**Background**
Small factories load machines and move light parts by hand between stations. They need a six-axis industrial arm that stands on a bench or pedestal and reaches past a machine door. A separate cabinet drives it. We expect to build 1,200 a year.

**Goals**
- Payload 5 kg, with its centre of gravity up to 244 mm from the wrist's bending axis, and 7 N m about the tool axis.
- Reach 895 mm from the base axis to the wrist centre.
- Speeds of at least 240°/s at base, shoulder and elbow, 400°/s in forearm roll and wrist bend, and 600°/s at the tool flange.
- Travel of at least ±150° at the base, 190° in all at the shoulder, 260° in all at the elbow, ±170° in roll, ±110° in bend and ±300° at the flange.
- Eight signal lines and two 4 mm air hoses, carried inside from base to forearm.
- Every axis holds when power fails. Axis positions survive a power cut, and service of whatever stores them.

**Constraints**
- Mass 29 kg.
- Arm no wider than 210 mm. Base, with its sockets but without cable plugs, within 220 x 250 mm.
- Tool flange to ISO 9409-1-31.5-4-M5.
- Mounting on a steel plate: four M10 bolts on a 160 mm square, and two 6 mm pins 85 mm ahead of the centre and 120 mm apart.
- Supply: 200 V servo power at 1 kVA, 24 V for brakes, 5 V for encoders.
- A runaway of the base axis at full speed must be caught mechanically.
- Indoor use at 5 to 40 °C, in repeated pick and place.

The maker has turning, milling, grinding, gear cutting, sheet-metal, painting and assembly shops. Its suppliers cover castings of every common kind, forgings, mouldings, extrusions, heat treatment, plating, drives, bearings and cable.

**Design reasoning**

**What the load asks of each axis**

I name the axes from the floor out: S turns the base, L the shoulder, U the elbow, R rolls the forearm, B bends the wrist and T turns the flange. The shoulder stands 88 mm ahead of S, the lower arm is 400 mm long, and the wrist centre lies 405 mm along the forearm and 40 mm above the elbow. Stretched out, that is 88 + 400 + √(405² + 40²) = 895 mm.

The worst static case is the whole arm level. The payload asks 49 N × (0.400 + 0.407 + 0.244) m = 52 N m of L. The arm's own weight brings it to an estimated 118 N m. The same sum gives about 49 N m at U and 12.4 at R and B. The brief sets 7 at T. Acceleration has to come out of the peak torque.

I use strain wave reducers throughout, because they give 50:1 to 120:1 in a thin ring. I take 75% efficiency, and subtract 0.03 N m at the motors of R, B and T for seals.

- S: 1.27 N m × 125 × 0.75 = 119 N m. Gravity asks nothing here.
- L: 1.27 × 127 × 0.75 = 121 N m, against 118.
- U: 55 N m from a 200 W motor at 117:1, against 49.
- R: 0.29 × 78 × 0.75 = 17 N m, against 12.4.
- B: 0.29 × 77 × 0.75 = 16.7 N m, which I rate at 16.5, against 12.4.
- T: 9 N m, the reducer's mean limit, against 7.

A 50 W wrist motor gives about 0.16 N m. At B that leaves 0.13 × 77 × 0.75 = 7.5 N m, too little, so the wrist motors are 100 W.

**A base that cables can pass through**

A motor on the S axis would be simple, but it blocks the middle, and the harness would have to wrap round the outside through 340°. I put a hollow size 32 reducer on the axis, with a 34 mm bore pipe through it, and stand the 400 W motor 56 mm behind. Driving the reducer at 50:1 alone would give about half the peak torque, so a module 1 spur pair of 32 and 80 teeth adds 2.5:1. At 270°/s the motor turns 45 × 125 = 5,625 rpm, under its 6,000. The reducer's own crossed roller bearing carries the head.

The stop is a steel post in a rubber sleeve, met by hollows in the head's lug just beyond ±170°. The drive's peak puts 281 N m / 0.095 m = 3.0 kN on it. For a runaway I estimate 10.2 kg m² at 4.71 rad/s, or 113 J. A 13 mm neck of S355 would yield fully at 13³/6 × 355 = 130 N m, and take that energy in about 50° of bend. But a runaway drive can go on pushing, 13 mm above the bend: 3.0 kN × 13 mm = 39 N m. That would make it 113 / (130 − 39) = 1.24 rad, or 71°, and the head might ride over the post. So the neck is 15 mm thick. It yields at 15³/6 × 355 = 200 N m, and stops the head in 113 / (200 − 39) = 0.70 rad, or 40°. The post is then replaced.

The bend puts 200 / 0.013 = 15.4 kN on lug and boss. The 20 mm shank sits 20 mm deep, and presses with 51 kN near the boss's mouth and 35 kN the other way near its foot, or 215 MPa on the bore. The lug's web between the hollows bends at 15.4 kN × 11 mm / 1,080 mm³ = 157 MPa. The hardened castings yield near 180 MPa, and at about half as much again in a bore. But the post hardens as it bends. At 470 MPa, the least tensile strength of S355, the loads are 470 / 355 = 1.32 times as high: 285 MPa on the bore and 208 MPa in the lug, so both may yield. A post stronger than its grade's least would raise both loads further, so post, boss and lug are to be tested together. Each L bearing may see 15.4 × 1.32 × 95 / 73.5 = 26 kN, so bearings, boss and lug are checked when a bent post is replaced.

**Two motors inside the lower arm**

A 124 mm motor outside a cheek would make the arm far wider than 210 mm. Both arm motors therefore lie across the arm, in its waist, and drive L and U by 5M belts under the far cover. I could put U's motor at the elbow and save the 560 mm belt. But 1.32 kg moved out from 171 to 400 mm adds 3 N m at L, which is all the margin that L has.

The arm is a fork at both ends. When S accelerates, its 281 N m crosses the shoulder as a couple. The two L bearings are 73.5 mm apart, so each takes 3.8 kN. The same two side by side in a one-sided hub would have 14.5 mm between centres and take 19 kN.

A one-piece fork can't be pushed over fixed journals, so flanged housings enter through the cheeks. No anvil reaches the inner rings there. The housings slide in with 0.02 mm of play and are wetted with retaining compound; the outer rings sit 0.05% tight in warmed castings. The far housings carry the reducer's cup and input shaft. The near ones are hollow, for the harness.

L's cup is held by eight M6 screws, which I reckon at 170 N m by friction. Four 4 mm dowels take the rest of the 217 N m peak: 47 / (4 × 0.0173) = 680 N each.

**A wrist without motors**

A T motor in the wrist would lengthen it and take cables through B. Instead both wrist motors lie across the forearm. T's belt turns a shaft on the B axis, and mitre gears turn the drive toward the flange, so nothing electric crosses B or T. The flange face is 86.5 mm from B, which leaves 157.5 mm for the load's centre of gravity.

A motor with its own brake is 103 mm long. From its mounting face, 32 mm off centre, it would end at 71 mm, outside the 63 mm cover. I take 68 mm motors and couple a separate brake to each by a short belt. Its 0.3 N m holds 0.3 × 77 = 23 N m at B and 15 at T, before friction helps. R's motor, with brake, fits lengthwise in the elbow's chin and turns a hollow shaft for the harness.

**How the pieces are made**

At 1,200 a year the seven structural pieces suit gravity dies in A356, hardened to T6. Sand cores give the closed rooms that pressure die-casting can't easily take. They need draft, and stock where bearings go. The open covers are die-cast in A380 with 2.5 mm walls. Most housings and all pulleys are 6061, turned or milled; most shafts are C45, with ground seats or seal tracks. The spur gears are hobbed from 42CrMo4. Panels, motor plates and cable supports are laser-cut, so holes and outlines cost no tooling. Motors, reducers, mitre gears, bearings, seals, belts, connectors and screws are bought.

**The harness**

It rises through S, leaves along L, climbs under the near cover, enters along U and passes R. It is tied on both sides of each of these joints. If all of the turning became twist, the free lengths would see 170° / 0.435 m = 390°/m at S and 190° / 0.42 m = 450°/m at R. I allow about 600 for these cables, still to be tested. Nylon bushes line the mouths. The harness parts under the elbow cover, so the R belt can be changed without drawing a contact. The battery board has two sockets: the new pack goes on before the old one comes off.

**Building and servicing it**

The S gear stack goes into the open base, then the head, gear case and motor. The lower arm slides over the head, and L's housings, motor and belt follow; the elbow and U's drive go in the same way. The roll drive and spacer come next. The wrist is built on the bench and hung in the forearm, which bolts to the spacer. Harnesses, grease and covers come last. Motor plates have slots for belt tension.

**Check against the brief**

- Reach: met, 895 mm.
- Payload and tool moment: met on rated torque at S, U, R, B and T, but not shown at L. L has only 3 N m to spare, with no seal friction counted. The 0.03 N m taken elsewhere would leave U 53.5 N m against an estimated 49, and L 118 against 118. L needs a lighter arm or a higher belt ratio. That is to be tested, as is heating in steady duty.
- Speeds: met at 270, 280, 300, 450, 450 and 720°/s, with no motor above 6,000 rpm while each axis moves alone.
- Travel: met. S ±170°, L 215°, U 290°, R ±190°, B ±125°, T ±360°. Over the connector box the controller ends L 4° early.
- Width: met, 182.4 mm over the cover domes. Base: met, 190 x 227 mm over pads and sockets.
- Mass: missed. I estimate 31.4 kg against 29. The castings must lose 2.4 kg. How far their walls can thin has to be worked out, and may cost stiffness.
- Tool flange and mounting pattern: met, with four M5 threads on a 31.5 mm circle, a 40 mm spigot and a 20 mm bore; and below, clearance holes for M10 on a 160 mm square and 6 mm pin holes 85 mm ahead, 120 mm apart.
- Signal and air lines: met, eight and two, inside from rear panel to forearm.
- Holding without power: every axis has a brake. Those of B and T hold enough; the holding torque of the other four is to be tested. No encoder sees the brake belts of B and T, so a broken one shows only in a brake test or at service. On every axis but S, a broken drive belt frees the joint, and the arm or its load can fall on someone. The controller must test every brake at each start. The manual must set the hours at which belts are changed, and demand a fence round the running arm and a prop before anyone goes under it.
- Stored positions: met by the battery, whose 1 Ah lasts 10,000 h at 0.1 mA, and its second socket. Parting the elbow plugs cuts the backup of B and T, so their zeros must be checked after an R belt change.
- Runaway stop: not shown. The neck's sum, with the drive still pushing, leaves out the energy of the spinning motor and gears, which must be added. Boss and lug may yield as the post hardens, so whether they hold is still open. They need a deeper seat and a thicker web, which aren't in the model yet. All three are to be tested before release. The other axes have only the controller's limits.
- Supply: voltages met. The motors total 1,300 W against 1 kVA, so the controller must cap their joint draw, and hard cycles are to be tested.
- Temperature: the main bearing fits are meant to hold to 70 °C; the whole arm is to be tested.
- Volume: the processes suit 1,200 a year.
- Pick and place: the life of reducers, bearings and belts is still to be worked out, for a cycle that the buyer has to give.

Two more points stay open, and one trade-off remains. The harness is a wear part: if its twist gathers in the stretch along an axis, I estimate 800 to 1,000°/m there, over the 600 I allow. It needs longer free lengths, or guides that spread the twist. The folded forearm rolls past the lower arm with little room, an estimated 1.4 mm at the far end of U. Casting tolerance and flexing must be taken off that; if they use it up, U must stop short, and has 30° to spare. And the compound in the fork joints must be warmed before they part.

**Weight**

The model that follows still has the heavy castings. They hold up its release, because the dies depend on them.

design.py (build123d, millimetres) builds the pieces and their assembly, and ends with product, the parts list, where each made piece names the folder of its shop programs. Its other words: bodies: what moves as one, the first standing still; joins: how the copies of a body hold; joints: a tree, each at 0 in the pose drawn; stops: copies that meet at the end of a range; couples: gears, screws, belts and cables; order: each copy with the way it comes from, and how far; show: about six seconds of the product at work; stands: false if it is held, hung or bolted down; mounted: what a wall, door or bench holds; carries: the load of its use; yearly: how many are made in a year; spec: the ratings, loads, sizes and flows of such a product; drives: what moves each axis; tools: tool points with their payload; unit: two parts of one bought reducer or screw; harnesses: wires and cables with their ends, holds and runs, cut to length; tolerances: datums, sizes and fits that matter, by piece. Part 1 of 5:

FILE: design.py
"""Six-axis handling arm, 5 kg, 895 mm reach. Axes from the floor out: S, L, U, R, B, T."""

from collections import defaultdict, namedtuple
from math import acos, atan2, cos, degrees, hypot, pi, radians, sin, sqrt, tan

from build123d import *


# ================================================================ skeleton
SHOULDER_X, SHOULDER_Z = 88, 330
ARM_LENGTH, ELBOW_OFFSET, FOREARM_LENGTH, FLANGE_X = 400, 40, 405, 86.5
LEAN, RISE, BEND = 24, 10, 82  # lower arm back from upright, forearm above level, wrist down

# Each link's frame: x forward, y to the far side and z up when the arm stands square.
WORLD = Location()
SHOULDER = Pos(SHOULDER_X, 0, SHOULDER_Z)
ARM_TOP, ROLL_LINE, FORK = Pos(0, 0, ARM_LENGTH), Pos(0, 0, ELBOW_OFFSET), Pos(FOREARM_LENGTH, 0, 0)
ARM = SHOULDER * Rot(0, -LEAN, 0)
ELBOW = ARM * ARM_TOP * Rot(0, LEAN - RISE, 0)
FOREARM = ELBOW * ROLL_LINE
WRIST = FOREARM * FORK * Rot(0, BEND, 0)

# Turns that point z to one side of a link.
FAR, NEAR, FLIP = Rot(-90, 0, 0), Rot(90, 0, 0), Rot(180, 0, 0)
AHEAD = Location(Plane.YZ)
BEHIND = Rot(0, 0, 180) * AHEAD


# ================================================================ how sizes are written
# A chain is a list of circles (u, v, radius), anticlockwise, joined by tangents; a negative radius is a hollow.
# A crown is a list of (level, inset) through which a chain is lofted.
# Steps are a list of (diameter, from, to) along an axis.
def up(z):
    return Pos(0, 0, z)


def oblong(u0, u1, v0, v1, r):
    """The chain of a rectangle with round corners."""
    return [(u0 + r, v0 + r, r), (u1 - r, v0 + r, r), (u1 - r, v1 - r, r), (u0 + r, v1 - r, r)]


def centred(width, height, r, u=0, v=0):
    return oblong(u - width / 2, u + width / 2, v - height / 2, v + height / 2, r)


def corners(width, height, u=0, v=0):
    return [(u + i * width / 2, v + j * height / 2) for i, j in ((-1, -1), (1, -1), (1, 1), (-1, 1))]


def polar(d, angles):
    return [(d / 2 * cos(radians(a)), d / 2 * sin(radians(a))) for a in angles]


def ring(d, count, start=0.0):
    return polar(d, [start + 360 * k / count for k in range(count)])


def spots(at, z, points):
    """Places on one level of a frame."""
    return [at * Pos(u, v, z) for u, v in points]


def normal(a, b):
    """The outward direction of the tangent from one circle of a chain to the next."""
    return atan2(b[1] - a[1], b[0] - a[0]) - acos((a[2] - b[2]) / hypot(b[0] - a[0], b[1] - a[1]))


def reversed_steps(steps):
    """The same steps seen from the other end of the axis."""
    return [(d, -z1, -z0) for d, z0, z1 in reversed(steps)]


def tight(d):
    """The seat of a main bearing."""
    return round(d * (1 - WARM_PRESS), 3)


def belt_centres(form, length, teeth, other_teeth):
    span = (length - form.pitch * (teeth + other_teeth) / 2) / 4
    return span + sqrt(span**2 - (form.pitch * (teeth - other_teeth) / pi) ** 2 / 8)


# Holes start at their places and run against z. Kinds: clear, blind, sunk (flat floor), tapped, tapped through, reamed, reamed through.
Holes = namedtuple("Holes", "kind d depth places")
Seat = namedtuple("Seat", "at steps")  # a stepped bore that opens toward z
Turned = namedtuple("Turned", "outside bore holes flats keyseats keyway teeth", defaults=((), (), (), (), None, None))
Flat = namedtuple("Flat", "height z0 z1")  # faces +x
Key = namedtuple("Key", "shaft width length sunk play", defaults=(0,))  # DIN 6885 A, faces +x; a keyseat is (key, level of its middle)
BeltForm = namedtuple("BeltForm", "pitch cord groove depth tip width back")
Teeth = namedtuple("Teeth", "form count spans")
Sheet = namedtuple("Sheet", "chain thick cuts windows slots holes", defaults=((), (), (), ()))
Strip = namedtuple("Strip", "width thick path cuts")  # bent: the corners (x, z) of its middle line; cuts (d, x, y) in its level legs
Notches = namedtuple("Notches", "at rim points screw width seat height")  # for a cover's screws
Hat = namedtuple("Hat", "d outer race ring_d length cup_d outer_bolts ring_bolts screw")
Pins = namedtuple("Pins", "d length points")  # hardened dowels, flush with the inside of a flexspline's boss
Cup = namedtuple("Cup", "ring ring_bolts ring_screw cup_d boss boss_bolts boss_screw hole wave pins grease_holes", defaults=(None, ()))
Servo = namedtuple("Servo", "square length brake encoder pilot bolts screw shaft")

# ================================================================ standard parts and fits
PRESS, SMALL_PRESS, SLIP, LEAD_IN = 0.09, 0.07, 0.04, 0.4  # interference over and under 30 and clearance, on the diameter; chamfer
PILOT = 0.02  # clearance of each flexspline's ground boss in the recess that centres it
RING_PRESS = 0.015  # a seat is bored this much under size, as M7, where the bearing's outer ring has a shoulder on one side only
# The main bearings of L, U and B go into the warmed casting, tight by this share of their diameter. That takes up their C3 play, and holds to 70 C.
WARM_PRESS, MAIN_BEARINGS = 0.0005, ("6916", "6913", "6814", "6810", "6809")
SHIM = 0.5  # nominal; each shim is picked at assembly to take the end play out of its joint
# The housings of L, U and B enter their bearings through the fork, where no anvil can back the rings. So they slide in by hand, as g6, wet with a
# medium retaining compound that keeps the rings from creeping on the aluminium. The floating bearings of the L and U shafts have the same play, as G7.
SLIDE_FIT = 0.02
BEARING_FIT = {10: 0.007, 17: 0.012}  # k5, on the inner ends of the L and U shafts and on the wrist's two belt shafts; the other seats are h6 and H7
PIN_FIT = {3: 0.012, 4: 0.016}  # p6, on the dowels of the flexsplines; each is pressed into one piece only
PIN_PLAY = 0.1  # its other holes are this much over size, for the 0.05 by which their pitch strays; retaining compound fills the play
KEY_PLAY = 0.06  # D10, the hub's keyway of DIN 6885, over the fixed key of each large motor; the end screw clamps the hub
WAVE_FIT = 0.004  # k5, ground with the bearing seat: it centres the rigid wave generators of B and T in their H6 bores
PITCH = {3: 0.5, 4: 0.7, 5: 0.8, 6: 1, 8: 1.25, 10: 1.5, 12: 1}
CLEAR = {3: 3.4, 4: 4.5, 5: 5.5, 6: 6.6, 8: 8.4, 10: 12, 12: 12.3}
SINK = {3: 6, 4: 8, 5: 9.5, 6: 11, 8: 21, 10: 21, 12: 21}
CAP_HEAD = {3: (5.5, 3, 2.5), 4: (7, 4, 3), 5: (8.5, 5, 4), 6: (10, 6, 5), 8: (13, 8, 6), 10: (16, 10, 8)}  # ISO 4762: across, high, key
BUTTON_HEAD = {3: (5.7, 1.65, 2), 4: (7.6, 2.2, 2.5), 5: (9.5, 2.75, 3)}  # ISO 7380
WASHER = {3: (3.2, 7, 0.5), 4: (4.3, 9, 0.8), 10: (10.5, 20, 2)}  # ISO 7089
WIDE_WASHER = {3: (3.2, 12, 1), 5: (5.5, 18, 2)}
BEARINGS = {"6000": (10, 26, 8), "6803": (17, 26, 5), "6903": (17, 30, 7), "6806": (30, 42, 7), "6808": (40, 52, 7),
            "6809": (45, 58, 7), "6810": (50, 65, 7), "6811": (55, 72, 9), "6814": (70, 90, 10), "6913": (65, 90, 13),
            "6916": (80, 110, 16), "CRB40": (40, 51, 8)}
CIRCLIP = {26: (22.4, 27.2, 1.2), 30: (26.6, 31.4, 1.2)}  # spiral rings without lugs, in the grooves of DIN 472: inside, groove, thick
CIRCLIP_GROOVE = 1.3
SHAFT_CLIP, SHAFT_GROOVE = {10: (9.6, 16.2, 1), 28: (26.6, 36, 1.5)}, {10: 1.1, 28: 1.6}  # DIN 471: groove, over the lugs, thick; groove's width
MOTOR_KEY, INPUT_KEY, ROLL_KEY, SMALL_KEY = Key(14, 5, 14, 3, KEY_PLAY), Key(10, 3, 8, 1.8), Key(28, 3, 8, 1.8), Key(8, 2, 6, 1.2)
BELT_5M, BELT_3M = BeltForm(5, 0.57, 3.2, 2.2, 0.5, 10, 1.7), BeltForm(3, 0.38, 2, 1.25, 0.3, 6, 1.2)  # HTD
DOWEL_D, DOWEL_LENGTH = 4, 10
# Two dowels are pressed into the gear case, and two into the roll housing. Each pair of holes is reamed in one set-up.
DOWEL_SLIP, DOWEL_POSITION = 4.02, 0.03  # the reamer for their slip holes in the castings; the true position of all eight holes
PLUG_FACE, PLUG_THREAD, GREASE_WAY, CUP_WAY, LONG_WAY = 11, 7.5, 2.5, 3, 4.2  # under each M5 grease plug
SLOT_TRAVEL = 3  # for belt tension

BIG_SHAFT, SMALL_SHAFT = [(17, 0, 4), (14, 4, 20)], [(10, 0, 3), (8, 3, 22)]
MOTOR_400 = Servo(60, 124, 34, 22, 50, ring(70, 4, 45), 5, BIG_SHAFT)
MOTOR_200 = MOTOR_400._replace(length=104)
MOTOR_ROLL = Servo(40, 103, 35, 18, 30, ring(46, 2, 45), 4, SMALL_SHAFT)
MOTOR_WRIST = MOTOR_ROLL._replace(length=68, brake=0)
MOTOR_FLANGE, MOTOR_PILOT, MOTOR_KEY_Z, SMALL_FLAT = 8, 2.5, 12, 3.5
SOCKET_FACE, SOCKETS, SOCKET_POCKET = 11, [(-8, 10.4), (6.5, 13.4)], (7.4, 6.2)  # Micro-Fit 2x3 and 2x4: place, width; high, deep
ROLL_SOCKET_X, ROLL_TERMINAL = -27, (12, 30, 8)
BRAKE_D, BRAKE_LENGTH, BRAKE_BOLTS, BRAKE_SHAFT = 36, 28, ring(29, 2, 90), [(10, 0, 6), (8, 6, 13.5)]
BRAKE_KEY_Z, BRAKE_SOCKET = 9.5, (6, 8.2, 5.2)  # JST XH 2


def grease_port(at, depth, rise=2, d=GREASE_WAY, kind="blind"):
    """A spot face, a plug's thread, and the way on from it."""
    return [Holes("sunk", PLUG_FACE, rise, [at * up(rise)]), Holes("tapped", 5, PLUG_THREAD, [at]), Holes(kind, d, depth, [at])]


def pin_holes(gear, face):
    """The holes for a flexspline's dowels, in the face that its boss is screwed to."""
    return Holes("reamed", gear.pins.d, gear.boss[1] + gear.pins.length - face, spots(FLIP, -face, gear.pins.points))


def push_in_bush(d, length):
    return Turned([(d, -length, 0), (d + 2 * BUSH_LIP, 0, BUSH_LIP)], [(d - 2 * BUSH_WALL, -length, BUSH_LIP)])


# Nylon bushes with a round lip line each mouth that the harness turns in, by the diameter of their seat. The smallest goes over its pipe.
BUSH_LIP, BUSH_WALL, PIPE_STUB = 2, 1.2, 5
BUSHES = {18: Turned([(19.6, -PIPE_STUB, BUSH_LIP)], [(18, -PIPE_STUB, 0), (15.6, 0, BUSH_LIP)]),
          **{d: push_in_bush(d, length) for d, length in ((34, 10), (56, 18), (66, 18))}}

# ================================================================ skins
DRAFT, CAST_BLEND, COVER_WALL, NOTCH_DRAFT = 1.5, 3, 2.5, 2.5

FOOT, FOOT_HEIGHT, FOOT_CORNER, BOLT_SQUARE, BOLT_SEAT = 190, 11, 15, 160, 8
FOOT_PADS, PAD_HEIGHT = [centred(16, 22, 3, 91, y) for y in (-42, 42)], 10
DRUM = [(93.4, FOOT_HEIGHT), (89.5, 162), (81, 177), (80.4, 197)]  # radius, height
DRUM_SHOULDER, FOOT_BLEND = 14, 6
BOX_X, BOX_TOP, BOX_EDGE = -110, 178, 4
BOX_SIDE = [(-125, -57, 12), (-72.2, -94, -25), (-46, -66, 12), (-46, 66, 12), (-72.2, 94, -25), (-125, 57, 12)]
SPIGOT_D, BASE_TOP = 149, 204
STOP_BOSS, STOP_BOSS_TOP, STOP_BOSS_EDGE = oblong(-124, -66, -24, 24, 5), 184, 2.5

SKIRT, SKIRT_EDGE = [(85, 199), (85, 230), (36, 276)], 6  # radius, height
NECK = [(-62, 226, 12), (62, 226, 12), (77, 270, -12), (70, 310, 12), (30, 303, 12), (8, 272, 30), (-62, 246, 12)]
NECK_HALF, NECK_EDGE, NECK_BLEND = 41, 7, 5
HUB_R, HUB_HALF = 63, 51
HEAD_LUG, HEAD_LUG_HALF = [(76, 206, 5), (98, 206, 5), (80, 233, 5), (70, 233, 5)], 17

CHEEK_IN, CHEEK_OUT, ARM_HALF = 53, 72, 90
ARM_SIDE = [(0, 0, 65), (163.5, 118, -120), (82, 330, -45), (0, ARM_LENGTH, 58)]
ARM_CROWN = [(0, -2.6), (26, -2), (52, -1.1), (CHEEK_OUT, 0)]
LOWER_GAP = [(-75, -75, 10), (85, -75, 10), (85, 112, 10), (59, 112, 10), (42, 56, -3), (0, 0, 66), (-38, 74, -14), (-80, 88, 10)]
CROTCH_Z, CROTCH_R, GAP_EDGE = 211, 40, 3  # the upper fork has a round crotch
UPPER_GAP, CROTCH = oblong(-82, 78, CROTCH_Z, 478, 14), oblong(-CHEEK_IN, CHEEK_IN, CROTCH_Z, 540, CROTCH_R)
# A scoop runs out from the crotch down the front, in which the forearm rolls 2.8 clear with the elbow folded
U_FOLDED = -70
SCOOP_AT, SCOOP = ARM_TOP * Rot(0, -U_FOLDED, 0) * ROLL_LINE * AHEAD, [(64, 160), (76, 184), (76, 270)]  # radius, level along the forearm
ARM_LUGS = [[(54, 22, 4), (70, 31, 4), (64, 40, 4), (50, 36, 4)], oblong(-11, 5, -70, -56, 4)]
ARM_COVER_CROWN = [(CHEEK_OUT, 0.3), (76, 1), (80.5, 3.4), (85, 8.6), (88.3, 14.5), (ARM_HALF, 19)]
ARM_COVER_ROOM = [(CHEEK_OUT, 2.9), (75.3, 3.6), (79.1, 5.8), (83.1, 10.4), (86, 15.6), (ARM_HALF - COVER_WALL, 19.7)]
ARM_COVER_DOMES, DOME_RISE, DOME_FLANK = [(0, 43), (ARM_LENGTH, 37)], 1.2, 8  # height on the arm, radius

CASING_REAR, CASING_FRONT, CASING_HALF, CASING_EDGE, CASING_HUB_R = -56, 60, 46, 10, 55.5
CASING_SIDE = [(-75, -36, 15), (36, -33, 18), (71, -20, -14), (80, 8, 13), (80, 75, 13), (-36, 66, 22), (-75, 56, 15)]
CASING_PADS, CASING_PAD_HALF = [centred(width, 14, 4, x, 84) for width, x in ((16, -32), (24, 20))], 36
CHIN_RIB, CHIN_RIB_HALF = oblong(48, 59.5, -24, -18, 2.5), 32
HOUSING_REAR = -66
ELBOW_COVER_ROWS = [(66, 44, -50, 76, 16), (82, 42.8, -48.8, 70, 17), (97, 41, -47, 61, 18), (108, 38.2, -44.2, 49, 18),
                    (114, 34, -40, 36, 17), (117, 27, -33, 21, 14)]  # behind the axis, half width, bottom, top, corner
ELBOW_COVER_ROOM = [(66, 41.4, -47.4, 73.2, 13.5), (81.3, 40.1, -46.1, 67.4, 14.5), (96, 38.4, -44.4, 58.6, 15.5), (106.2, 35.9, -41.9, 47.1, 15.5),
                    (111.7, 32.4, -38.4, 35, 15), (114.4, 26.3, -32.3, 20.6, 12.6)]

SPACER_REAR, SPACER_BAND, SPACER_FLANGE, SPACER_FRONT = 61, 78, 161, 170
SPACER_BAND_D, SPACER_FLATS, SPACER_CORNER, ROOT_SQUARE, ROOT_CORNER = 87.4, 92, 8, 94, 9

FORE_ROOT, FORK_IN, FORK_OUT = 184, 34.5, 46
FORE_SIDE = [(FORE_ROOT + 12, -39, 12), (308, 99, 150), (FOREARM_LENGTH, 0, 39), (308, -99, 150), (FORE_ROOT + 12, 39, 12)]
FORE_CROWN = [(0, -1.6), (16, -1.25), (32, -0.7), (FORK_OUT, 0)]
FORK_GAP = [(328, -64, 8), (455, -64, 8), (455, 64, 8), (328, 64, 8), (310, 20, -30), (310, -20, -30)]
FORE_COVER_TOP, FORE_COVER_LOW, FORE_COVER_STEP = 63, 60.5, (305, 325)
FORE_COVER_CROWN = [(FORK_OUT, 0.3), (50, 0.8), (54.5, 2.8), (58.5, 7), (61.5, 13), (FORE_COVER_TOP, 19)]
FORE_COVER_ROOM = [(FORK_OUT, 2.9), (49.3, 3.5), (53.1, 5.2), (56.6, 8.8), (59.1, 13.9), (FORE_COVER_TOP - COVER_WALL, 19.4)]

WRIST_R, WRIST_HALF, NOSE_D, NOSE_X, HOLDER_X, NOSE_END = 37.5, 33, 65, 41, 72, 78

# ================================================================ S axis and base
DECK_UNDER, DECK_TOP = 168, 181
S_UNIT = Hat(142, 27.5, 113, 110, 42, 81.4, ring(132, 12, 15), ring(100, 16, 11.25), 5)
HEAD_FLOOR = DECK_TOP + S_UNIT.length
S_MODULE, S_PINION_TEETH, S_GEAR_TEETH, BACKLASH = 1, 32, 80, 0.06
S_MOTOR_X, S_MOTOR_Z, CASE_Z = -S_MODULE * (S_PINION_TEETH + S_GEAR_TEETH) / 2, 131, 141
S_LOWER_BEARING, S_UPPER_BEARING, S_WAVE, S_WAVE_WEB, S_HOLLOW = 170, 224, (182, 194), (184, 192), 42
S_STACK_BOLTS, S_GEAR_FACE, S_PINION_FACE, S_PINION_WEB = ring(49, 6), (154, 164), (153, 165), 152
S_DOWEL, S_DOWEL_AT, S_DOWEL_SUNK = (3, 16), polar(49, [30]), 4  # it clocks gear, wave generator and sleeve
S_GEAR = Turned([(S_MODULE * (S_GEAR_TEETH + 2), *S_GEAR_FACE), (60, 164, S_LOWER_BEARING), (55, S_LOWER_BEARING, S_WAVE_WEB[0])],
                [(S_HOLLOW, 154, 184)], [Holes("clear", CLEAR[3], 30, spots(FLIP, -S_GEAR_FACE[0], S_STACK_BOLTS)),
                                         Holes("reamed", S_DOWEL[0], S_DOWEL_SUNK, spots(WORLD, S_WAVE_WEB[0], S_DOWEL_AT))])
PINION_CAP, PINION_CAP_Z = (22, 4), 160  # over the end screw: it shuts the keyway off from the grease
S_PINION = Turned([(25, 135, 153), (S_MODULE * (S_PINION_TEETH + 2), *S_PINION_FACE)],
                  [(14, 135, S_PINION_WEB), (20, S_PINION_WEB, PINION_CAP_Z), (PINION_CAP[0], PINION_CAP_Z, S_PINION_FACE[1])], keyway=MOTOR_KEY)
S_SHIM, S_SHIM_Z = Sheet([(0, 0, 32.35)], SHIM, [(58.5, [(0, 0)])]), S_UPPER_BEARING + BEARINGS["6810"][2]
S_FLOAT = 0.1  # the input's end float, for which the shim behind its upper bearing is picked
S_SHOULDER = S_UPPER_BEARING - S_FLOAT
S_COLLAR = Turned([(60, 179, S_WAVE[0])], [(55.2, 179, S_WAVE[0])])
S_SLEEVE = Turned([(55 - SLIP, S_WAVE_WEB[1], S_SHOULDER), (50, S_SHOULDER, S_SHIM_Z)], [(S_HOLLOW, S_WAVE_WEB[1], S_SHIM_Z)],
                  [Holes("tapped", 3, 8, spots(FLIP, -S_WAVE_WEB[1], S_STACK_BOLTS)),
                   Holes("reamed", S_DOWEL[0], S_DOWEL_SUNK + 1, [p * FLIP for p in spots(WORLD, S_WAVE_WEB[1], S_DOWEL_AT)])])
S_PIPE = Turned([(40, 138, 222), (41.2, 222, 232), (40 + PRESS, 232, 236), (37.6, 236, 238), (40 + PRESS, 238, 241)], [(34, 138, 241)])
S_O_RING, S_O_RING_Z = (37.5, 1.5), 237
# The V-ring's section L, out from its seat and up. Its outside has the stretched size; its bore grips by 2%, and its lip presses on the head.
V_RING = [(-1.5, 0), (5.5, 0), (5.5, 4), (3.5, 5), (6.5, 7.8), (6, 8.4), (1.5, 5.5), (-1.5, 5.5)]
SKIRT_BORE = 166  # 2 clear of the lip

BASE_ROOM = [(84, 12), (89, 17), (85.4, 157), (78.5, 166)]  # radius, height
BOX_ROOM = oblong(BOX_X + 9, -30, -64.4, 64.4, 6)
BASE_MOUTH, MOUTH_LEDGE, MOUTH_DEPTH = [(0, 0, 68), (-68, 44, 14), (-68, -44, 14)], 10, 4.5
MOTOR_NOTCH = centred(64, 88, 9, S_MOTOR_X)
BOTTOM_SCREWS = polar(146, (-90, -30, 30, 90)) + [(-73, 62), (-73, -62)]
BASE_SEAT = Seat(WORLD, [(66, DECK_UNDER, S_LOWER_BEARING), (72 - RING_PRESS, S_LOWER_BEARING, DECK_TOP), (S_UNIT.ring_d, DECK_TOP, 186), (144, 186, BASE_TOP)])
RING_SCREW_SEAT = 173
CASE_SIDE = [(0, 0, 56), (-64, 27, 16), (-64, -27, 16)]
CASE_SEAT = [(0, 0, 57), (-61.5, 24.5, 20.5), (-61.5, -24.5, 20.5)]
CASE_ROOM, CASE_FLOOR = [(0, 0, 43.5), (S_MOTOR_X, 0, 19.5)], 150
CASE_SCREWS, CASE_DOWELS = polar(100, (0, 67.5, 112.5, -112.5, -67.5)), polar(100, (45, -90))
CASE_SEATS = [Seat(FLIP, reversed_steps([(52, CASE_Z, 149), (44, 149, CASE_FLOOR)])),
              Seat(Pos(S_MOTOR_X, 0, 0) * FLIP, reversed_steps([(38, CASE_Z, CASE_FLOOR)]))]
MOUNT_SIDE, MOUNT_SCREWS, MOUNT_SPIGOT = centred(61, 84, 8), corners(24, 72), (38 - SLIP, 3)
MOUNT_THICK, MOUNT_SINK = CASE_Z - S_MOTOR_Z, 5.5
MOUNT_SEAT = Seat(FLIP, reversed_steps([(MOTOR_400.pilot, 0, 3), (35, 3, 9.5), (28, 9.5, 13)]))
MOUNT_DRAIN, MOUNT_DRAIN_DEPTH = [(0, -34, 2.5), (0, -22, 2.5)], 3  # what passes the seal runs off beside the motor
MOUNT_HOLES = [Holes("clear", CLEAR[4], MOUNT_THICK, spots(FLIP, 0, MOUNT_SCREWS)),
               Holes("clear", CLEAR[5], MOUNT_THICK, spots(FLIP, 0, MOTOR_400.bolts)),
               Holes("sunk", SINK[5], MOUNT_SINK, spots(WORLD, MOUNT_THICK, MOTOR_400.bolts))]
BASE_SUPPORT_AT, BASE_SUPPORT_SCREWS, EARTH_STUD = up(CASE_Z) * Rot(0, 0, 34) * FLIP, [(41, -5), (41, 5)], Pos(38, -32, CASE_Z) * FLIP
BASE_SUPPORT = Strip(20, 3, [(35, 1.5), (56, 1.5), (56, 70)], [(CLEAR[3], *p) for p in BASE_SUPPORT_SCREWS])
CASE_REAR = CASE_SIDE[1][2] - CASE_SIDE[1][0]
CASE_PORTS = spots(BEHIND, CASE_REAR, [(-10, 154), (10, 156.5)])  # grease inlet and vent, reached through the battery hatch
CASE_HOLES = [Holes("clear", CLEAR[4], DECK_UNDER - CASE_Z, spots(WORLD, DECK_UNDER, CASE_SCREWS)),
              Holes("reamed", DOWEL_D, 6, spots(WORLD, DECK_UNDER, CASE_DOWELS)),
              Holes("tapped", 4, 11, spots(Pos(S_MOTOR_X, 0, 0) * FLIP, -CASE_Z, MOUNT_SCREWS)),
              Holes("tapped", 4, 8, [EARTH_STUD]),
              Holes("tapped", 3, 6, spots(BASE_SUPPORT_AT, 0, BASE_SUPPORT_SCREWS)),
              Holes("tapped through", 5, 10, CASE_PORTS)]
NECK_PLUGS = spots(AHEAD, 78.5, [(-8, 190), (8, 190)])  # inlet and vent of the crossed roller bearing
# The reducer's grease goes in on the head, down the cup, through the wave generator's bearing, past the teeth, and out through the deck.
S_INLET_R, S_INLET_Z, S_VENT_R, S_VENT_Z, S_WAY_R = 81, 228, 80, 176.5, 38.7
S_INLET, S_VENT = Pos(0, S_INLET_R, S_INLET_Z) * FAR, Pos(0, S_VENT_R, S_VENT_Z) * FAR

# The stop of S: just past each end of the range, a hollow in the head's lug meets a buffered steel post behind the neck. It bears the drive's 3 kN unharmed.
# In an overrun at full speed and reach its neck bends, from 200 N m or 15 kN up, and takes up the arm's 113 J in about 40 degrees, though the drive still
# pushes. A bent post is replaced.
S_STOP, STOP_R = 170.6, 95
STOP_SHANK, STOP_NECK, STOP_ROOT = (20, 164, STOP_BOSS_TOP), (15, STOP_BOSS_TOP, 210), 2
STOP_POST, STOP_BUFFER = Turned([(STOP_SHANK[0] - SLIP, *STOP_SHANK[1:]), STOP_NECK]), (STOP_NECK[0] - 0.5, 17, 22)
STOP_SEAT, STOP_PAD, STOP_PAD_Z = Seat(Pos(-STOP_R, 0, 0), [STOP_SHANK]), centred(25, 34, 10, -STOP_R), 162
STOP_LOCK, STOP_LOCK_WALL = BEHIND * Pos(0, 173, -BOX_X), -BOX_X - STOP_R - STOP_POST.outside[0][0] / 2  # its set screw, behind the panel
DOG_D, DOG_TOP = 19, STOP_NECK[2] + 2
DOG_ANGLE = 180 - S_STOP + degrees((DOG_D - STOP_BUFFER[1]) / 2 / STOP_R)
DOG_HOLLOWS = polar(2 * STOP_R, (-DOG_ANGLE, DOG_ANGLE))

# The rear panel, seen from behind: u across, v the height.
PANEL_WINDOW, PANEL_THICK, PLATE_THICK = oblong(-50, 50, 27, 165.5, 5), 4, 1.5
GASKET, GASKET_FITTED = 1, 0.85
PANEL_SCREWS = [(u, v) for u in (-56, 56) for v in (22, 96, 170)] + [(0, 21.5), (-19, 171.5), (19, 171.5)]
# Low sockets on the cut-out and bolts of size 10 B. Each hood is drawn onto its seal by two captive M4 jackscrews, and needs no lever.
MAINS_SOCKETS, MAINS_FLANGE, MAINS_HOOD, MAINS_CUT, MAINS_BOLTS = [(28, 92.5), (-28, 92.5)], (43, 93, 4), (41, 71, 8), (35, 60), (32, 83)
MAINS_BACK, MAINS_LOCKS, MAINS_LOCK_D = 8, ring(MAINS_BOLTS[1], 2, 90), 9
LOCK_THREADS = Holes("tapped through", 4, 7, spots(WORLD, MAINS_HOOD[2], MAINS_LOCKS))
AIR_PORTS, USER_PORT, SPARE_PORT = [(38, 38), (-38, 38)], (-13, 38), (13, 38)
PORT_THREAD = (12, -11, 0)
UNION = Turned([(10, -18, -11), PORT_THREAD, (11, 0, 9), (8, 9, 11)], [(2.5, -18, 3), (4, 3, 11)])
USER_SOCKET = Turned([(9, -13, -11), PORT_THREAD, (13, 0, 13)], [(8.2, 5, 13)])  # M12 A-coded
BLANK_PLUG = Turned([PORT_THREAD, (13, 0, 6)])
PORT_HEX, PORT_NUT = (14, 5), (18, 6)
BATTERY_V, BATTERY_PACK, BATTERY_U, BATTERY_HATCH = 153.5, (26, 15, 15), 19, (85, 22, 1.5)
BATTERY_SCREWS, HOLDER_SCREWS = [(-47, 0), (47, 0)], [(-19.5, 0), (19.5, 0)]
BOARD, BOARD_U, BOARD_HOLES, STANDOFF = (35, 21, 1.6), -23.5, [(-13.5, 6), (13.5, -6)], (4.2, 8)
PANEL_SIDE = oblong(-62, 62, 16, 176.5, 6)
PANEL = Sheet(PANEL_SIDE, PANEL_THICK, [(CLEAR[4], PANEL_SCREWS), (CLEAR[12], [*AIR_PORTS, USER_PORT, SPARE_PORT])],
              [*(centred(*MAINS_CUT, 2, *p) for p in MAINS_SOCKETS), centred(*BATTERY_HATCH, 0, BATTERY_V)],
              holes=[Holes("tapped through", 4, PANEL_THICK, spots(WORLD, PANEL_THICK, [q for p in MAINS_SOCKETS for q in corners(*MAINS_BOLTS, *p)]
                                                                   + [(u, BATTERY_V) for u, _ in BATTERY_SCREWS]))])
PANEL_GASKET = Sheet(PANEL_SIDE, GASKET, [(CLEAR[4], PANEL_SCREWS)], [PANEL_WINDOW])
BATTERY_PLATE = Sheet(centred(106, 27, 3), PANEL_THICK, [(CLEAR[4], BATTERY_SCREWS), (STANDOFF[0], [(BOARD_U + u, v) for u, v in BOARD_HOLES])],
                      holes=[Holes("tapped through", 3, PANEL_THICK, spots(Pos(BATTERY_U, 0, 0), PANEL_THICK, HOLDER_SCREWS))])
BATTERY_GASKET = Sheet(BATTERY_PLATE.chain, GASKET, [(CLEAR[4], BATTERY_SCREWS)], [centred(*BATTERY_HATCH)])
BATTERY_HOLDER = Strip(12, 0.8, [(-23, 0.4), (-13.3, 0.4), (-13.3, 15.3), (13.3, 15.3), (13.3, 0.4), (23, 0.4)], [(CLEAR[3], *p) for p in HOLDER_SCREWS])
BOTTOM_COVER = Sheet([(u, v, r + MOUTH_LEDGE - 0.5) for u, v, r in BASE_MOUTH], PLATE_THICK, [(CLEAR[4], BOTTOM_SCREWS)])
BASE_HOLES = [Holes("clear", CLEAR[10], FOOT_HEIGHT, spots(FLIP, 0, corners(BOLT_SQUARE, BOLT_SQUARE))),
              Holes("reamed through", 6, FOOT_HEIGHT, spots(FLIP, 0, [(85, -60), (85, 60)])),
              Holes("sunk", SINK[10], FOOT_HEIGHT - BOLT_SEAT, spots(WORLD, FOOT_HEIGHT, corners(BOLT_SQUARE, BOLT_SQUARE))),
              Holes("tapped through", 4, 9, spots(FLIP, -MOUTH_DEPTH, BOTTOM_SCREWS[:4])),
              Holes("tapped", 4, 9.5, spots(FLIP, -MOUTH_DEPTH, BOTTOM_SCREWS[4:])),
              Holes("clear", CLEAR[5], DECK_TOP - RING_SCREW_SEAT, spots(WORLD, DECK_TOP, S_UNIT.ring_bolts)),
              Holes("sunk", SINK[5], RING_SCREW_SEAT - DECK_UNDER, spots(FLIP, -DECK_UNDER, S_UNIT.ring_bolts)),
              Holes("tapped", 4, 9.1, spots(FLIP, -DECK_UNDER, CASE_SCREWS)),
              Holes("reamed", DOWEL_SLIP, 5, [p * FLIP for p in spots(WORLD, DECK_UNDER, CASE_DOWELS)]),
              Holes("tapped", 4, 7.5, spots(BEHIND, -BOX_X, PANEL_SCREWS)),
              Holes("sunk", PLUG_FACE, 3, [p * up(3) for p in NECK_PLUGS]),
              Holes("tapped through", 5, PLUG_THREAD, NECK_PLUGS),
              *grease_port(S_VENT, S_VENT_R - S_WAY_R + 1, 5, LONG_WAY), Holes("blind", GREASE_WAY, DECK_TOP - S_VENT_Z, [Pos(0, S_WAY_R, DECK_TOP)]),
              Holes("tapped through", 4, STOP_LOCK_WALL + 0.5, [STOP_LOCK])]

# ================================================================ L and U axes; levels count from the middle plane
# Dowels and grease holes lie between the screws of each boss. L's screws hold 170 N m by friction; its bedded dowels take the rest of the 217 peak, 680 N each.
PIN_CIRCLE = 34.6
L_GEAR = Cup((85, 8, 18), ring(75, 16), 4, 63, (42, 38, 42), ring(30, 8, 22.5), 6, 16, [(61.6, 9, 18), (24, 18, 21)],
             Pins(4, 14, ring(PIN_CIRCLE, 4, 45)), ring(PIN_CIRCLE, 4, 180))
U_GEAR = Cup((85, 23, 30), ring(75, 12), 3, 63, (40, 37, 40), ring(30, 9), 5, 20, [(61.6, 29, 31), (18, 31, 38.5)],
             Pins(3, 12, ring(PIN_CIRCLE, 3, 20)), ring(PIN_CIRCLE, 3, 180))
CUP_SCREW_LENGTH, WAVE_RIM, CUP_RECESS = {6: 12, 5: 10}, 6, 1.5
SEAL_Y, TRUNNION_SEAT, TRUNNION_TOP, INPUT_BEARING_Y, PULLEY_Y, PULLEY_TOP = 44, 62, 67, 56, 64, 81
L_BEARING_Y, U_BEARING_Y, BEARING_Y = 28, 34, 31
# Each input shaft is located by its outer bearing alone. The inner one is pressed on flush with the shaft's end, and floats in the casting.
L_INNER_BEARING, U_INNER_BEARING, FLOAT_ROOM = -2, 17.5, 0.5
L_BOLTS, U_BOLTS, CABLE_BOLTS = ring(98, 12, 25), *(ring(83.5, 8, start) for start in (0, 22.5))  # belts and harness pass between the heads
# Grease goes in by a slanted way and through the boss into the cup, passes the wave generator's bearing and the teeth, and vents from behind the cup.
CUP_VENT, INLET_SLANT, INLET_SUNK = Pos(24, 0, TRUNNION_TOP), 16, 2
POCKET_ANGLES, POCKET_DEPTH, L_POCKETS, U_POCKETS = (45, 90, 135, 225, 270, 315), 21, (18, 65), (12, 52)  # diameter, circle
INPUT_SEAL_Y, INPUT_TRACK = 50, (13, 49, INPUT_BEARING_Y)
INPUT_SEAT = [(20, INPUT_SEAL_Y, INPUT_BEARING_Y), (26, INPUT_BEARING_Y, PULLEY_Y), (CIRCLIP[26][1], PULLEY_Y, PULLEY_Y + CIRCLIP_GROOVE),
              (26, PULLEY_Y + CIRCLIP_GROOVE, TRUNNION_TOP)]


def small_trunnion(shoulder):
    return [(75 - SLIP, shoulder, TRUNNION_SEAT), (92, TRUNNION_SEAT, TRUNNION_TOP)]


def floating_seat(level, mouth):
    return BEARINGS["6000"][1] + SLIDE_FIT, level - FLOAT_ROOM, mouth


def cup_seat(gear, room, mouth, recess=CUP_RECESS):
    """The room round a flexspline, and the recess that centres its boss."""
    d, _, face = gear.boss
    return [(room, mouth, face - recess), (d, face - recess, face)]


def inlet_length(gear):
    return (TRUNNION_TOP - INLET_SUNK - gear.boss[2]) / cos(radians(INLET_SLANT))


def cup_inlet(gear):
    return Pos(-PIN_CIRCLE / 2, 0, gear.boss[2]) * Rot(0, -INLET_SLANT, 0) * up(inlet_length(gear))


def trunnion_holes(bolts, gear=None, pockets=None):
    flange = [Holes("clear", CLEAR[4], TRUNNION_TOP - TRUNNION_SEAT, spots(WORLD, TRUNNION_TOP, bolts))]
    if not gear:
        return flange
    return [*flange, Holes("clear", GREASE_WAY, TRUNNION_TOP - gear.boss[2] + CUP_RECESS, [CUP_VENT]), Holes("tapped", 5, PLUG_THREAD, [CUP_VENT]),
            *grease_port(cup_inlet(gear), inlet_length(gear) + 0.5, 2 * INLET_SUNK, CUP_WAY, "clear"), pin_holes(gear, gear.boss[2]),
            Holes("sunk", pockets[0], POCKET_DEPTH, spots(WORLD, TRUNNION_TOP, polar(pockets[1], POCKET_ANGLES))),
            Holes("tapped", gear.boss_screw, 1.6 * gear.boss_screw + 0.3, spots(FLIP, -gear.boss[2], gear.boss_bolts))]


L_HOUSING = Turned([(80 - SLIDE_FIT, L_BEARING_Y, SEAL_Y), (90 - SLIP, SEAL_Y, TRUNNION_SEAT), (106, TRUNNION_SEAT, TRUNNION_TOP)],
                   [*cup_seat(L_GEAR, 70, L_BEARING_Y), (15, L_GEAR.boss[2], INPUT_SEAL_Y), *INPUT_SEAT], trunnion_holes(L_BOLTS, L_GEAR, L_POCKETS))
U_HOUSING = Turned([(70 - SLIDE_FIT, U_BEARING_Y, SEAL_Y), *small_trunnion(SEAL_Y)],
                   [*cup_seat(U_GEAR, 65, U_BEARING_Y), (15, U_GEAR.boss[2], INPUT_SEAL_Y), *INPUT_SEAT], trunnion_holes(U_BOLTS, U_GEAR, U_POCKETS))
CABLE_HOUSING = Turned([(65 - SLIDE_FIT, BEARING_Y, SEAL_Y + SHIM), (72, SEAL_Y + SHIM, SEAL_Y + SHIM + 1), *small_trunnion(SEAL_Y + SHIM + 1)],
                       [(56, BEARING_Y, 48), (66, 48, TRUNNION_TOP)], trunnion_holes(CABLE_BOLTS))
ARM_SHIM = Sheet([(0, 0, 36)], SHIM, [(65.3, [(0, 0)])])
PULLEY_KEY_Y, L_WAVE_KEY_Y, U_WAVE_KEY_Y, INPUT_END = 73, 15, 33.8, 80.5


def input_shaft(start, gear, key_y):
    """The wave generator sits between a circlip and the collar."""
    hub, shoulder = gear.wave[0][1], gear.wave[-1][2]
    groove, seat = hub - SHAFT_GROOVE[10], 10 + BEARING_FIT[10]
    return Turned([(seat, start, groove), (SHAFT_CLIP[10][0], groove, hub), (seat, hub, shoulder), (14, shoulder, INPUT_TRACK[1]), INPUT_TRACK,
                   (10, INPUT_BEARING_Y, INPUT_END)],
                  holes=[Holes("tapped", 4, 8.5, [up(INPUT_END)])], keyseats=[(INPUT_KEY, key_y), (INPUT_KEY, PULLEY_KEY_Y)])


def pulley_d(form, count):
    """Over the teeth."""
    return round(form.pitch * count / pi - 2 * form.cord, 2)


L_SHAFT, U_SHAFT = input_shaft(L_INNER_BEARING, L_GEAR, L_WAVE_KEY_Y), input_shaft(U_INNER_BEARING, U_GEAR, U_WAVE_KEY_Y)
ARM_TEETH, U_INPUT_TEETH, MOTOR_TEETH, PULLEY_FLANGE = 20, 22, 19, 36


def arm_pulley(hub, key, count):
    return Turned([(hub, 0, 3.8), (PULLEY_FLANGE, 3.8, 5), (pulley_d(BELT_5M, count), 5, 17)], [(key.shaft, 0, 17)], keyway=key, teeth=Teeth(BELT_5M, count, [(5, 17)]))


L_MOTOR_PULLEY = arm_pulley(22, MOTOR_KEY, MOTOR_TEETH)  # U's motor has one too
ARM_INPUT_PULLEY, U_INPUT_PULLEY = (arm_pulley(15, INPUT_KEY, count) for count in (ARM_TEETH, U_INPUT_TEETH))
MOTOR_COLLAR = Sheet([(0, 0, PULLEY_FLANGE / 2)], 2, [(CLEAR[5], [(0, 0)])])
INPUT_COLLAR = MOTOR_COLLAR._replace(cuts=[(CLEAR[4], [(0, 0)])])
ARM_MOTOR_X, ARM_MOTOR_Y, L_BELT, U_BELT = -10, 60, 305, 560
L_MOTOR_Z = sqrt(belt_centres(BELT_5M, L_BELT, MOTOR_TEETH, ARM_TEETH) ** 2 - ARM_MOTOR_X**2)
U_MOTOR_Z = ARM_LENGTH - sqrt(belt_centres(BELT_5M, U_BELT, MOTOR_TEETH, U_INPUT_TEETH) ** 2 - ARM_MOTOR_X**2)
L_MOTOR, U_MOTOR = (Pos(ARM_MOTOR_X, ARM_MOTOR_Y, z) * FAR for z in (L_MOTOR_Z, U_MOTOR_Z))
ARM_PLATE_SCREWS = corners(70.5, 26)
ARM_PLATE = Sheet(centred(81, 62, 6), 4, [(MOTOR_400.pilot + 0.3, [(0, 0)]), (CLEAR[5], MOTOR_400.bolts)], slots=[(CLEAR[4], 90, ARM_PLATE_SCREWS)])

NECK_ROOM, NECK_ROOM_HALF = [(-57, 247.5, 6), (50, 247.5, 6), (60, 275, -6), (72, 312, 12), (31, 302, 7), (8, 272, 22)], 36.5
SKIRT_ROOM = [(30, 241), (37, 238), (41, 229), (56, 229), (59, 244), (57, 249), (32, 272)]  # radius, height
HUB_ROOM = [(50, -28), (52, -38), (58, -38), (58.5, 0), (58, 14), (51, 14), (48.5, 12), (47, -2), (43, -6)]  # radius, level
INLET_RIB = (12, 34, 62)  # carries the grease way across the skirt's room
HEAD_POST, HEAD_POST_SPAN = Pos(27, 0), (8, 236, 315)  # the harness is tied to it
SLOPE_ANGLE = normal(NECK[-2], NECK[-1])
SLOPE = Pos(NECK[-1][0], 0, NECK[-1][1]) * Rot(0, 90 - degrees(SLOPE_ANGLE), 0) * Pos(36, 0, NECK[-1][2] - 2)
HEAD_WINDOW, HEAD_COVER_SCREWS, SLOPE_FACE = centred(44, 46, 8, 2), corners(58, 58), centred(100, 104, 11)
HEAD_STUD, HEAD_STUD_BOSS = SLOPE * Pos(-12, -12, -22), (12, -20, 1.5)  # its earth
HEAD_COVER = Sheet(centred(70, 70, 6), 2, [(CLEAR[4], HEAD_COVER_SCREWS)])
HEAD_GASKET = HEAD_COVER._replace(thick=GASKET, windows=[HEAD_WINDOW])
CABLE_SIDE_SEAT = [(82, 28, BEARING_Y), (tight(90), BEARING_Y, SEAL_Y), (100, SEAL_Y, HUB_HALF)]
HEAD_SEATS = [Seat(FLIP, reversed_steps([(SKIRT_BORE, SKIRT[0][1], 205), (144, 205, 218), (S_UNIT.d, 218, HEAD_FLOOR), (112, HEAD_FLOOR, S_UPPER_BEARING),
                                         (65 - RING_PRESS, S_UPPER_BEARING, S_SHIM_Z + SHIM), (58, S_SHIM_Z + SHIM, 232), (40, 232, 243)])),
              # The largest seat is beyond the boring head, and is circled to size with a spring pass
              Seat(SHOULDER * FAR, [floating_seat(L_INNER_BEARING, 6), (64, 6, L_GEAR.ring[1]), L_GEAR.ring,
                                    (100, L_GEAR.ring[2], L_BEARING_Y), (tight(110), L_BEARING_Y, HUB_HALF)]),
              Seat(SHOULDER * NEAR, CABLE_SIDE_SEAT)]
HEAD_HOLES = [Holes("tapped", 5, 14, spots(FLIP, -HEAD_FLOOR, S_UNIT.outer_bolts)),
              Holes("tapped", 4, 7, spots(SHOULDER * FAR, L_GEAR.ring[1], L_GEAR.ring_bolts)),
              Holes("tapped", 4, 8.5, spots(SLOPE, 0, HEAD_COVER_SCREWS)),
              Holes("sunk", 14, HEAD_STUD_BOSS[2], [HEAD_STUD * up(HEAD_STUD_BOSS[2])]),
              Holes("tapped", 4, 8, [HEAD_STUD]),
              *grease_port(S_INLET, S_INLET_R - S_WAY_R + 1.5, 5, LONG_WAY),
              Holes("blind", GREASE_WAY, S_INLET_Z - S_UPPER_BEARING, [Pos(0, S_WAY_R, S_UPPER_BEARING) * FLIP])]

ARM_RIM, CHEEK_FLOOR, LEDGE_Y, HUB_SEATS = 5, 57.5, 53, (109, 95)
CHEEK_ROOM = [(0, 0, 58), (163.5, 118, -120), (82, 330, -45), (0, ARM_LENGTH, 51), (-44.7, 352, 14), (-50.1, 50, 14)]
ARM_ROOM = [(-38, 74, 9), (0, 0, -71), (33, 73.5, 9), (29.6, 211, 10), (-47.6, 211, 10), (-51, 90, 10)]
LEDGE_WINDOW, LEDGE_POCKET = oblong(-41, 21, 70, 203, 5), oblong(-51.5, 31.5, 68, 205, 6.5)
LEDGE_PAD, ARM_MOUTH = oblong(-66, 54, 64, 209, 3), oblong(-46, 29, 72, 203, 10)
ARM_COVER_SCREWS = [(0, -59.5), (55.5, 24), (37.5, 134), (34, 247), (41, 362), (33, 441), (-22.5, 447.5), (-55, 247), (-57, 134), (-59, 24)]
RIM_BOSS_D = 14
TRAY_Y, TRAY_SCREWS, TRAY_BOSS_D = 66, [(-28, 60), (-27, 224), (-27, 246)], 14
TRAY_TIES, ARM_STUD = (110, 150, 190), NEAR * Pos(14, 232, TRAY_Y) * Rot(0, 0, -90)  # its earth
ARM_TRAY = Sheet([(*TRAY_SCREWS[0], 9), (-3, 104, 4), (-3, 214, 4), (*TRAY_SCREWS[2], 7), (*TRAY_SCREWS[1], 7), (-25, 211, -4), (-61, 112, -40)], 2,
                 [(CLEAR[4], TRAY_SCREWS)])
GLIDE_STRIP = Sheet(oblong(-36, 16, 235, 400, 6), 2)  # self-adhesive, where the twisting harness leans on the cover
LUG_SCREW, MARK_SCREWS = [(64, 33)], [AHEAD * Pos(-58, z, x) for x, z in ((45.5, 361), (54, 381), (57, 394))]  # they close the seats of the zeroing gauges
ARM_SEATS = [Seat(FAR, [(90, CHEEK_IN, TRUNNION_SEAT), (HUB_SEATS[0], TRUNNION_SEAT, CHEEK_OUT)]),
             Seat(NEAR, [(75, CHEEK_IN, TRUNNION_SEAT), (HUB_SEATS[0], TRUNNION_SEAT, CHEEK_OUT)]),
             *(Seat(ARM_TOP * way, [(75, CHEEK_IN, TRUNNION_SEAT), (HUB_SEATS[1], TRUNNION_SEAT, CHEEK_OUT)]) for way in (FAR, NEAR))]


def far_side(points):
    """Points of a side view, as the far side's frame sees them."""
    return [(u, -v) for u, v in points]


ARM_NOTCHES = Notches(FAR * up(CHEEK_OUT), [(u, -v, r) for u, v, r in reversed(ARM_SIDE)], far_side(ARM_COVER_SCREWS), 5, 11.5, 3, ARM_HALF - CHEEK_OUT)
ARM_HOLES = [Holes("tapped through", 4, TRUNNION_SEAT - CHEEK_IN, spots(FAR, TRUNNION_SEAT, L_BOLTS) + spots(ARM_TOP * FAR, TRUNNION_SEAT, U_BOLTS)
                   + [p for at in (NEAR, ARM_TOP * NEAR) for p in spots(at, TRUNNION_SEAT, CABLE_BOLTS)]),
             Holes("tapped through", 4, ARM_MOTOR_Y - LEDGE_Y, spots(L_MOTOR, 0, ARM_PLATE_SCREWS) + spots(U_MOTOR, 0, ARM_PLATE_SCREWS)),
             Holes("tapped", 5, 8.3, spots(FAR, CHEEK_OUT, far_side(ARM_COVER_SCREWS)) + spots(NEAR, CHEEK_OUT, ARM_COVER_SCREWS)),
             Holes("tapped", 4, 7, [*spots(NEAR, TRAY_Y, TRAY_SCREWS), ARM_STUD]),
             Holes("tapped through", 5, CHEEK_OUT - 2 - CHEEK_IN, spots(FAR, CHEEK_OUT - 2, far_side(LUG_SCREW))),
             Holes("sunk", SINK[3], 4, [at * up(4) for at in MARK_SCREWS]),
             Holes("tapped", 3, 5, MARK_SCREWS)]

# ================================================================ R axis; levels count along the forearm from U
R_UNIT, R_UNIT_X = Hat(80, 22, 63, 60, 28.5, 43.4, ring(74, 12, 15), ring(54, 16, 11.25), 3), 56
R_FACE, R_WAVE, SPACER_WALL, SPACER_SINK = R_UNIT_X + R_UNIT.length, (78.5, 90), 97.5, 4

R_HUB_D, R_SEAL_X, R_PIPE_X, ROLL_END = 30, 85.5, 90.5, -79.5  # a lip seal on the wave generator's hub keeps the grease out of the shaft
R_FRONT_BEARING, R_BELT, R_BELT_X, R_PULLEY_LENGTH = 47, 219, -76.2, 10.5
R_MOTOR_TEETH, R_INPUT_TEETH = Teeth(BELT_3M, 26, [(10.5, 17.3)]), Teeth(BELT_3M, 40, [(4, R_PULLEY_LENGTH)])
R_MOTOR_Y = -6.5
R_MOTOR_Z = ELBOW_OFFSET - sqrt(belt_centres(BELT_3M, R_BELT, R_MOTOR_TEETH.count, R_INPUT_TEETH.count) ** 2 - R_MOTOR_Y**2)
R_KEY_X, R_WAVE_BORE, R_WAVE_FLAT = -71.2, 26, 12.3
R_GROOVE = (SHAFT_CLIP[28][0], HOUSING_REAR - R_PULLEY_LENGTH - SHAFT_GROOVE[28], HOUSING_REAR - R_PULLEY_LENGTH)
ROLL_SHAFT = Turned([(28 - SLIP, ROLL_END, R_GROOVE[1]), R_GROOVE, (28 - SLIP, R_GROOVE[2], HOUSING_REAR), (30, HOUSING_REAR, R_FRONT_BEARING),
                     (40, R_FRONT_BEARING, 54), (43.5, 54, 55.5), (30, 55.5, R_WAVE[0]), (R_WAVE_BORE + SMALL_PRESS, *R_WAVE)],
                    [(21, ROLL_END, R_WAVE[1])], flats=[Flat(R_WAVE_FLAT, *R_WAVE)], keyseats=[(ROLL_KEY, R_KEY_X)])
PIPE_REAR, PIPE_FRONT = ROLL_END + BUSH_LIP, SPACER_WALL + PIPE_STUB + 0.5
PIPE_SHOULDER = PIPE_REAR + PIPE_STUB + 0.5
ROLL_PIPE = Turned([(18 + SMALL_PRESS, PIPE_REAR, PIPE_SHOULDER), (19, PIPE_SHOULDER, R_PIPE_X), (18 + SMALL_PRESS, R_PIPE_X, PIPE_FRONT)], [(16, PIPE_REAR, PIPE_FRONT)])

# Each small pulley is keyed. An end screw clamps it against its shaft's shoulder; on the hollow shaft a circlip keeps it there.
SMALL_HUB = 13
R_MOTOR_PULLEY = Turned([(SMALL_HUB, 0, 10.5), (pulley_d(BELT_3M, R_MOTOR_TEETH.count), *R_MOTOR_TEETH.spans[0]), (28, 17.3, 19.5)], [(8, 0, 19.5)],
                        keyway=SMALL_KEY, teeth=R_MOTOR_TEETH)
R_INPUT_PULLEY = Turned([(33.5, 0, 3), (41, 3, 4), (pulley_d(BELT_3M, R_INPUT_TEETH.count), *R_INPUT_TEETH.spans[0])], [(28, 0, R_PULLEY_LENGTH)],
                        keyway=ROLL_KEY, teeth=R_INPUT_TEETH)

CASING_ROOM = [(-45.5, -40.5, 4.5), (39, -34.5, 10), (44.5, -3, 4.5), (45, 5, -3), (32, 72, 10), (-32, 66, 15), (-40, 50, 8)]
CASING_ROOM_HALF = 28.5
CASING_LOFT, CASING_LOFT_HALF = oblong(-40, 40, 56, 80, 9), 40
POD_Y = 16
POD = [(17, POD_Y - 1), (20, POD_Y), (41.5, POD_Y), (46.5, 21), (46.5, HUB_HALF)]  # round the U reducer: radius, level
CASING_WINDOW, CASING_ARCH = oblong(-31, 30, -43, 62, 7), oblong(-31, 30, 32, 62, 7)  # seen from behind, as are the next
HOUSING_SCREWS, HOUSING_DOWELS, ELBOW_COVER_SCREWS = corners(74, 88, 0, 9), [(-37.5, 25), (37.5, 25)], corners(77, 60, 0, 12)
ELBOW_BACK = oblong(-ELBOW_COVER_ROWS[0][1], *ELBOW_COVER_ROWS[0][1:])
ELBOW_NOTCHES = Notches(up(-HOUSING_REAR), ELBOW_BACK, ELBOW_COVER_SCREWS, 4, 9.5, 3, ELBOW_COVER_ROWS[-1][0] + HOUSING_REAR)
HOUSING_WINDOWS = [oblong(-31, -14, -35, -3, 4.5), [(u, v, 4.5) for u, v in ((-29, 5.5), (-12.5, 5.5), (-18.5, 16.5), (-29, 16.5))]]
HOUSING_THICK, HOUSING_SINK = CASING_REAR - HOUSING_REAR, 4.5
R_MOTOR_AT = (-R_MOTOR_Y, R_MOTOR_Z)
R_MOTOR_SLOTS = [(MOTOR_ROLL.pilot + 0.3, R_MOTOR_AT), *((CLEAR[4], (R_MOTOR_AT[0] + u, R_MOTOR_AT[1] + v)) for u, v in MOTOR_ROLL.bolts)]
ROLL_SUPPORT_AT, ROLL_SUPPORT_SCREWS = Pos(0, ELBOW_OFFSET) * Rot(0, 0, 40), [(33.5, -3.5), (33.5, 3.5)]
ROLL_SUPPORT = Strip(14, 2, [(37.2, 1), (24.5, 1), (24.5, 15.5), (7, 15.5), (7, 24.5)], [(CLEAR[3], *p) for p in ROLL_SUPPORT_SCREWS])
WINDOW_SUPPORT_AT, WINDOW_SUPPORT_SCREWS = Pos(-22, 9) * Rot(0, 0, 105), [(17.5, 0), (24, 0)]
WINDOW_SUPPORT = Strip(8, 2, [(28, 1), (7, 1), (7, -12)], [(CLEAR[3], *p) for p in WINDOW_SUPPORT_SCREWS])
# A guard keeps the elbow's plugs off the belt. One screw holds both hose unions on it, by their eyes
GUARD_U, GUARD_RISE, GUARD_SCREWS, UNION_SCREW = 10, 17.5, [(-43, -9), (-43, 9)], (-9, -9)
GUARD_AT = Pos(GUARD_U, 0) * Rot(0, 0, 90)
BELT_GUARD = Strip(30, 1.2, [(-46.5, 0.6), (-37, 0.6), (-37, GUARD_RISE), (18, GUARD_RISE)], [(CLEAR[3], *p) for p in (*GUARD_SCREWS, UNION_SCREW)])
GUARD_TOP, UNION_D, UNION_LENGTH, UNION_EYE = GUARD_RISE + BELT_GUARD.thick / 2, 8, 22, 6
HOSE_UNIONS = [Pos(HOUSING_REAR - GUARD_TOP - k * UNION_D, UNION_SCREW[1] - GUARD_U - UNION_EYE, UNION_SCREW[0] - UNION_LENGTH / 2) for k in (0.5, 1.5)]
ELBOW_STUD = Pos(-26, 59, HOUSING_THICK) * Rot(0, 0, -90)  # its earth
ROLL_SEAT = Seat(Pos(0, ELBOW_OFFSET, 0), [(38, 0, 3), (42 - RING_PRESS, 3, HOUSING_THICK)])
HOUSING_HOLES = [Holes("clear", CLEAR[4], HOUSING_THICK, spots(WORLD, HOUSING_THICK, HOUSING_SCREWS)),
                 Holes("sunk", SINK[4], HOUSING_SINK, spots(WORLD, HOUSING_THICK, HOUSING_SCREWS)),
                 Holes("reamed through", DOWEL_D, HOUSING_THICK, spots(WORLD, HOUSING_THICK, HOUSING_DOWELS)),
                 Holes("tapped through", 4, HOUSING_THICK, [*spots(WORLD, HOUSING_THICK, ELBOW_COVER_SCREWS), ELBOW_STUD]),
                 Holes("tapped through", 3, HOUSING_THICK, spots(ROLL_SUPPORT_AT, HOUSING_THICK, ROLL_SUPPORT_SCREWS)
                       + spots(WINDOW_SUPPORT_AT, HOUSING_THICK, WINDOW_SUPPORT_SCREWS) + spots(GUARD_AT, HOUSING_THICK, GUARD_SCREWS))]
# A boss rises into the dish of U's wave generator. It guides the inner bearing in before the teeth meet.
# The boring head can't pass it, so the ring's seat is circled to size with a spring pass
U_BOSS = (36, 22, 28.2)
U_BOSS_SEAT = Seat(FAR, [floating_seat(U_INNER_BEARING, U_BOSS[2])])
CASING_SEATS = [Seat(FAR, [(64, U_BOSS[1], U_GEAR.ring[1]), U_GEAR.ring,
                           (86, U_GEAR.ring[2], U_BEARING_Y), (tight(90), U_BEARING_Y, SEAL_Y), CABLE_SIDE_SEAT[-1]]),
                Seat(NEAR, CABLE_SIDE_SEAT),
                Seat(ROLL_LINE * AHEAD, [(47, 40, R_FRONT_BEARING), (52 - RING_PRESS, R_FRONT_BEARING, 55), (62, 55, R_UNIT_X), (R_UNIT.d, R_UNIT_X, CASING_FRONT)])]
CASING_PLUGS = spots(AHEAD, CASING_FRONT, [(-35.5, 76.5), (35.5, 76.5)])  # they keep two threads for the user's fittings clean
LIFT_THREADS = spots(WORLD, 89, [(20, -24), (20, 24)])  # for two M8 eyebolts; set screws close them once the robot is bolted down
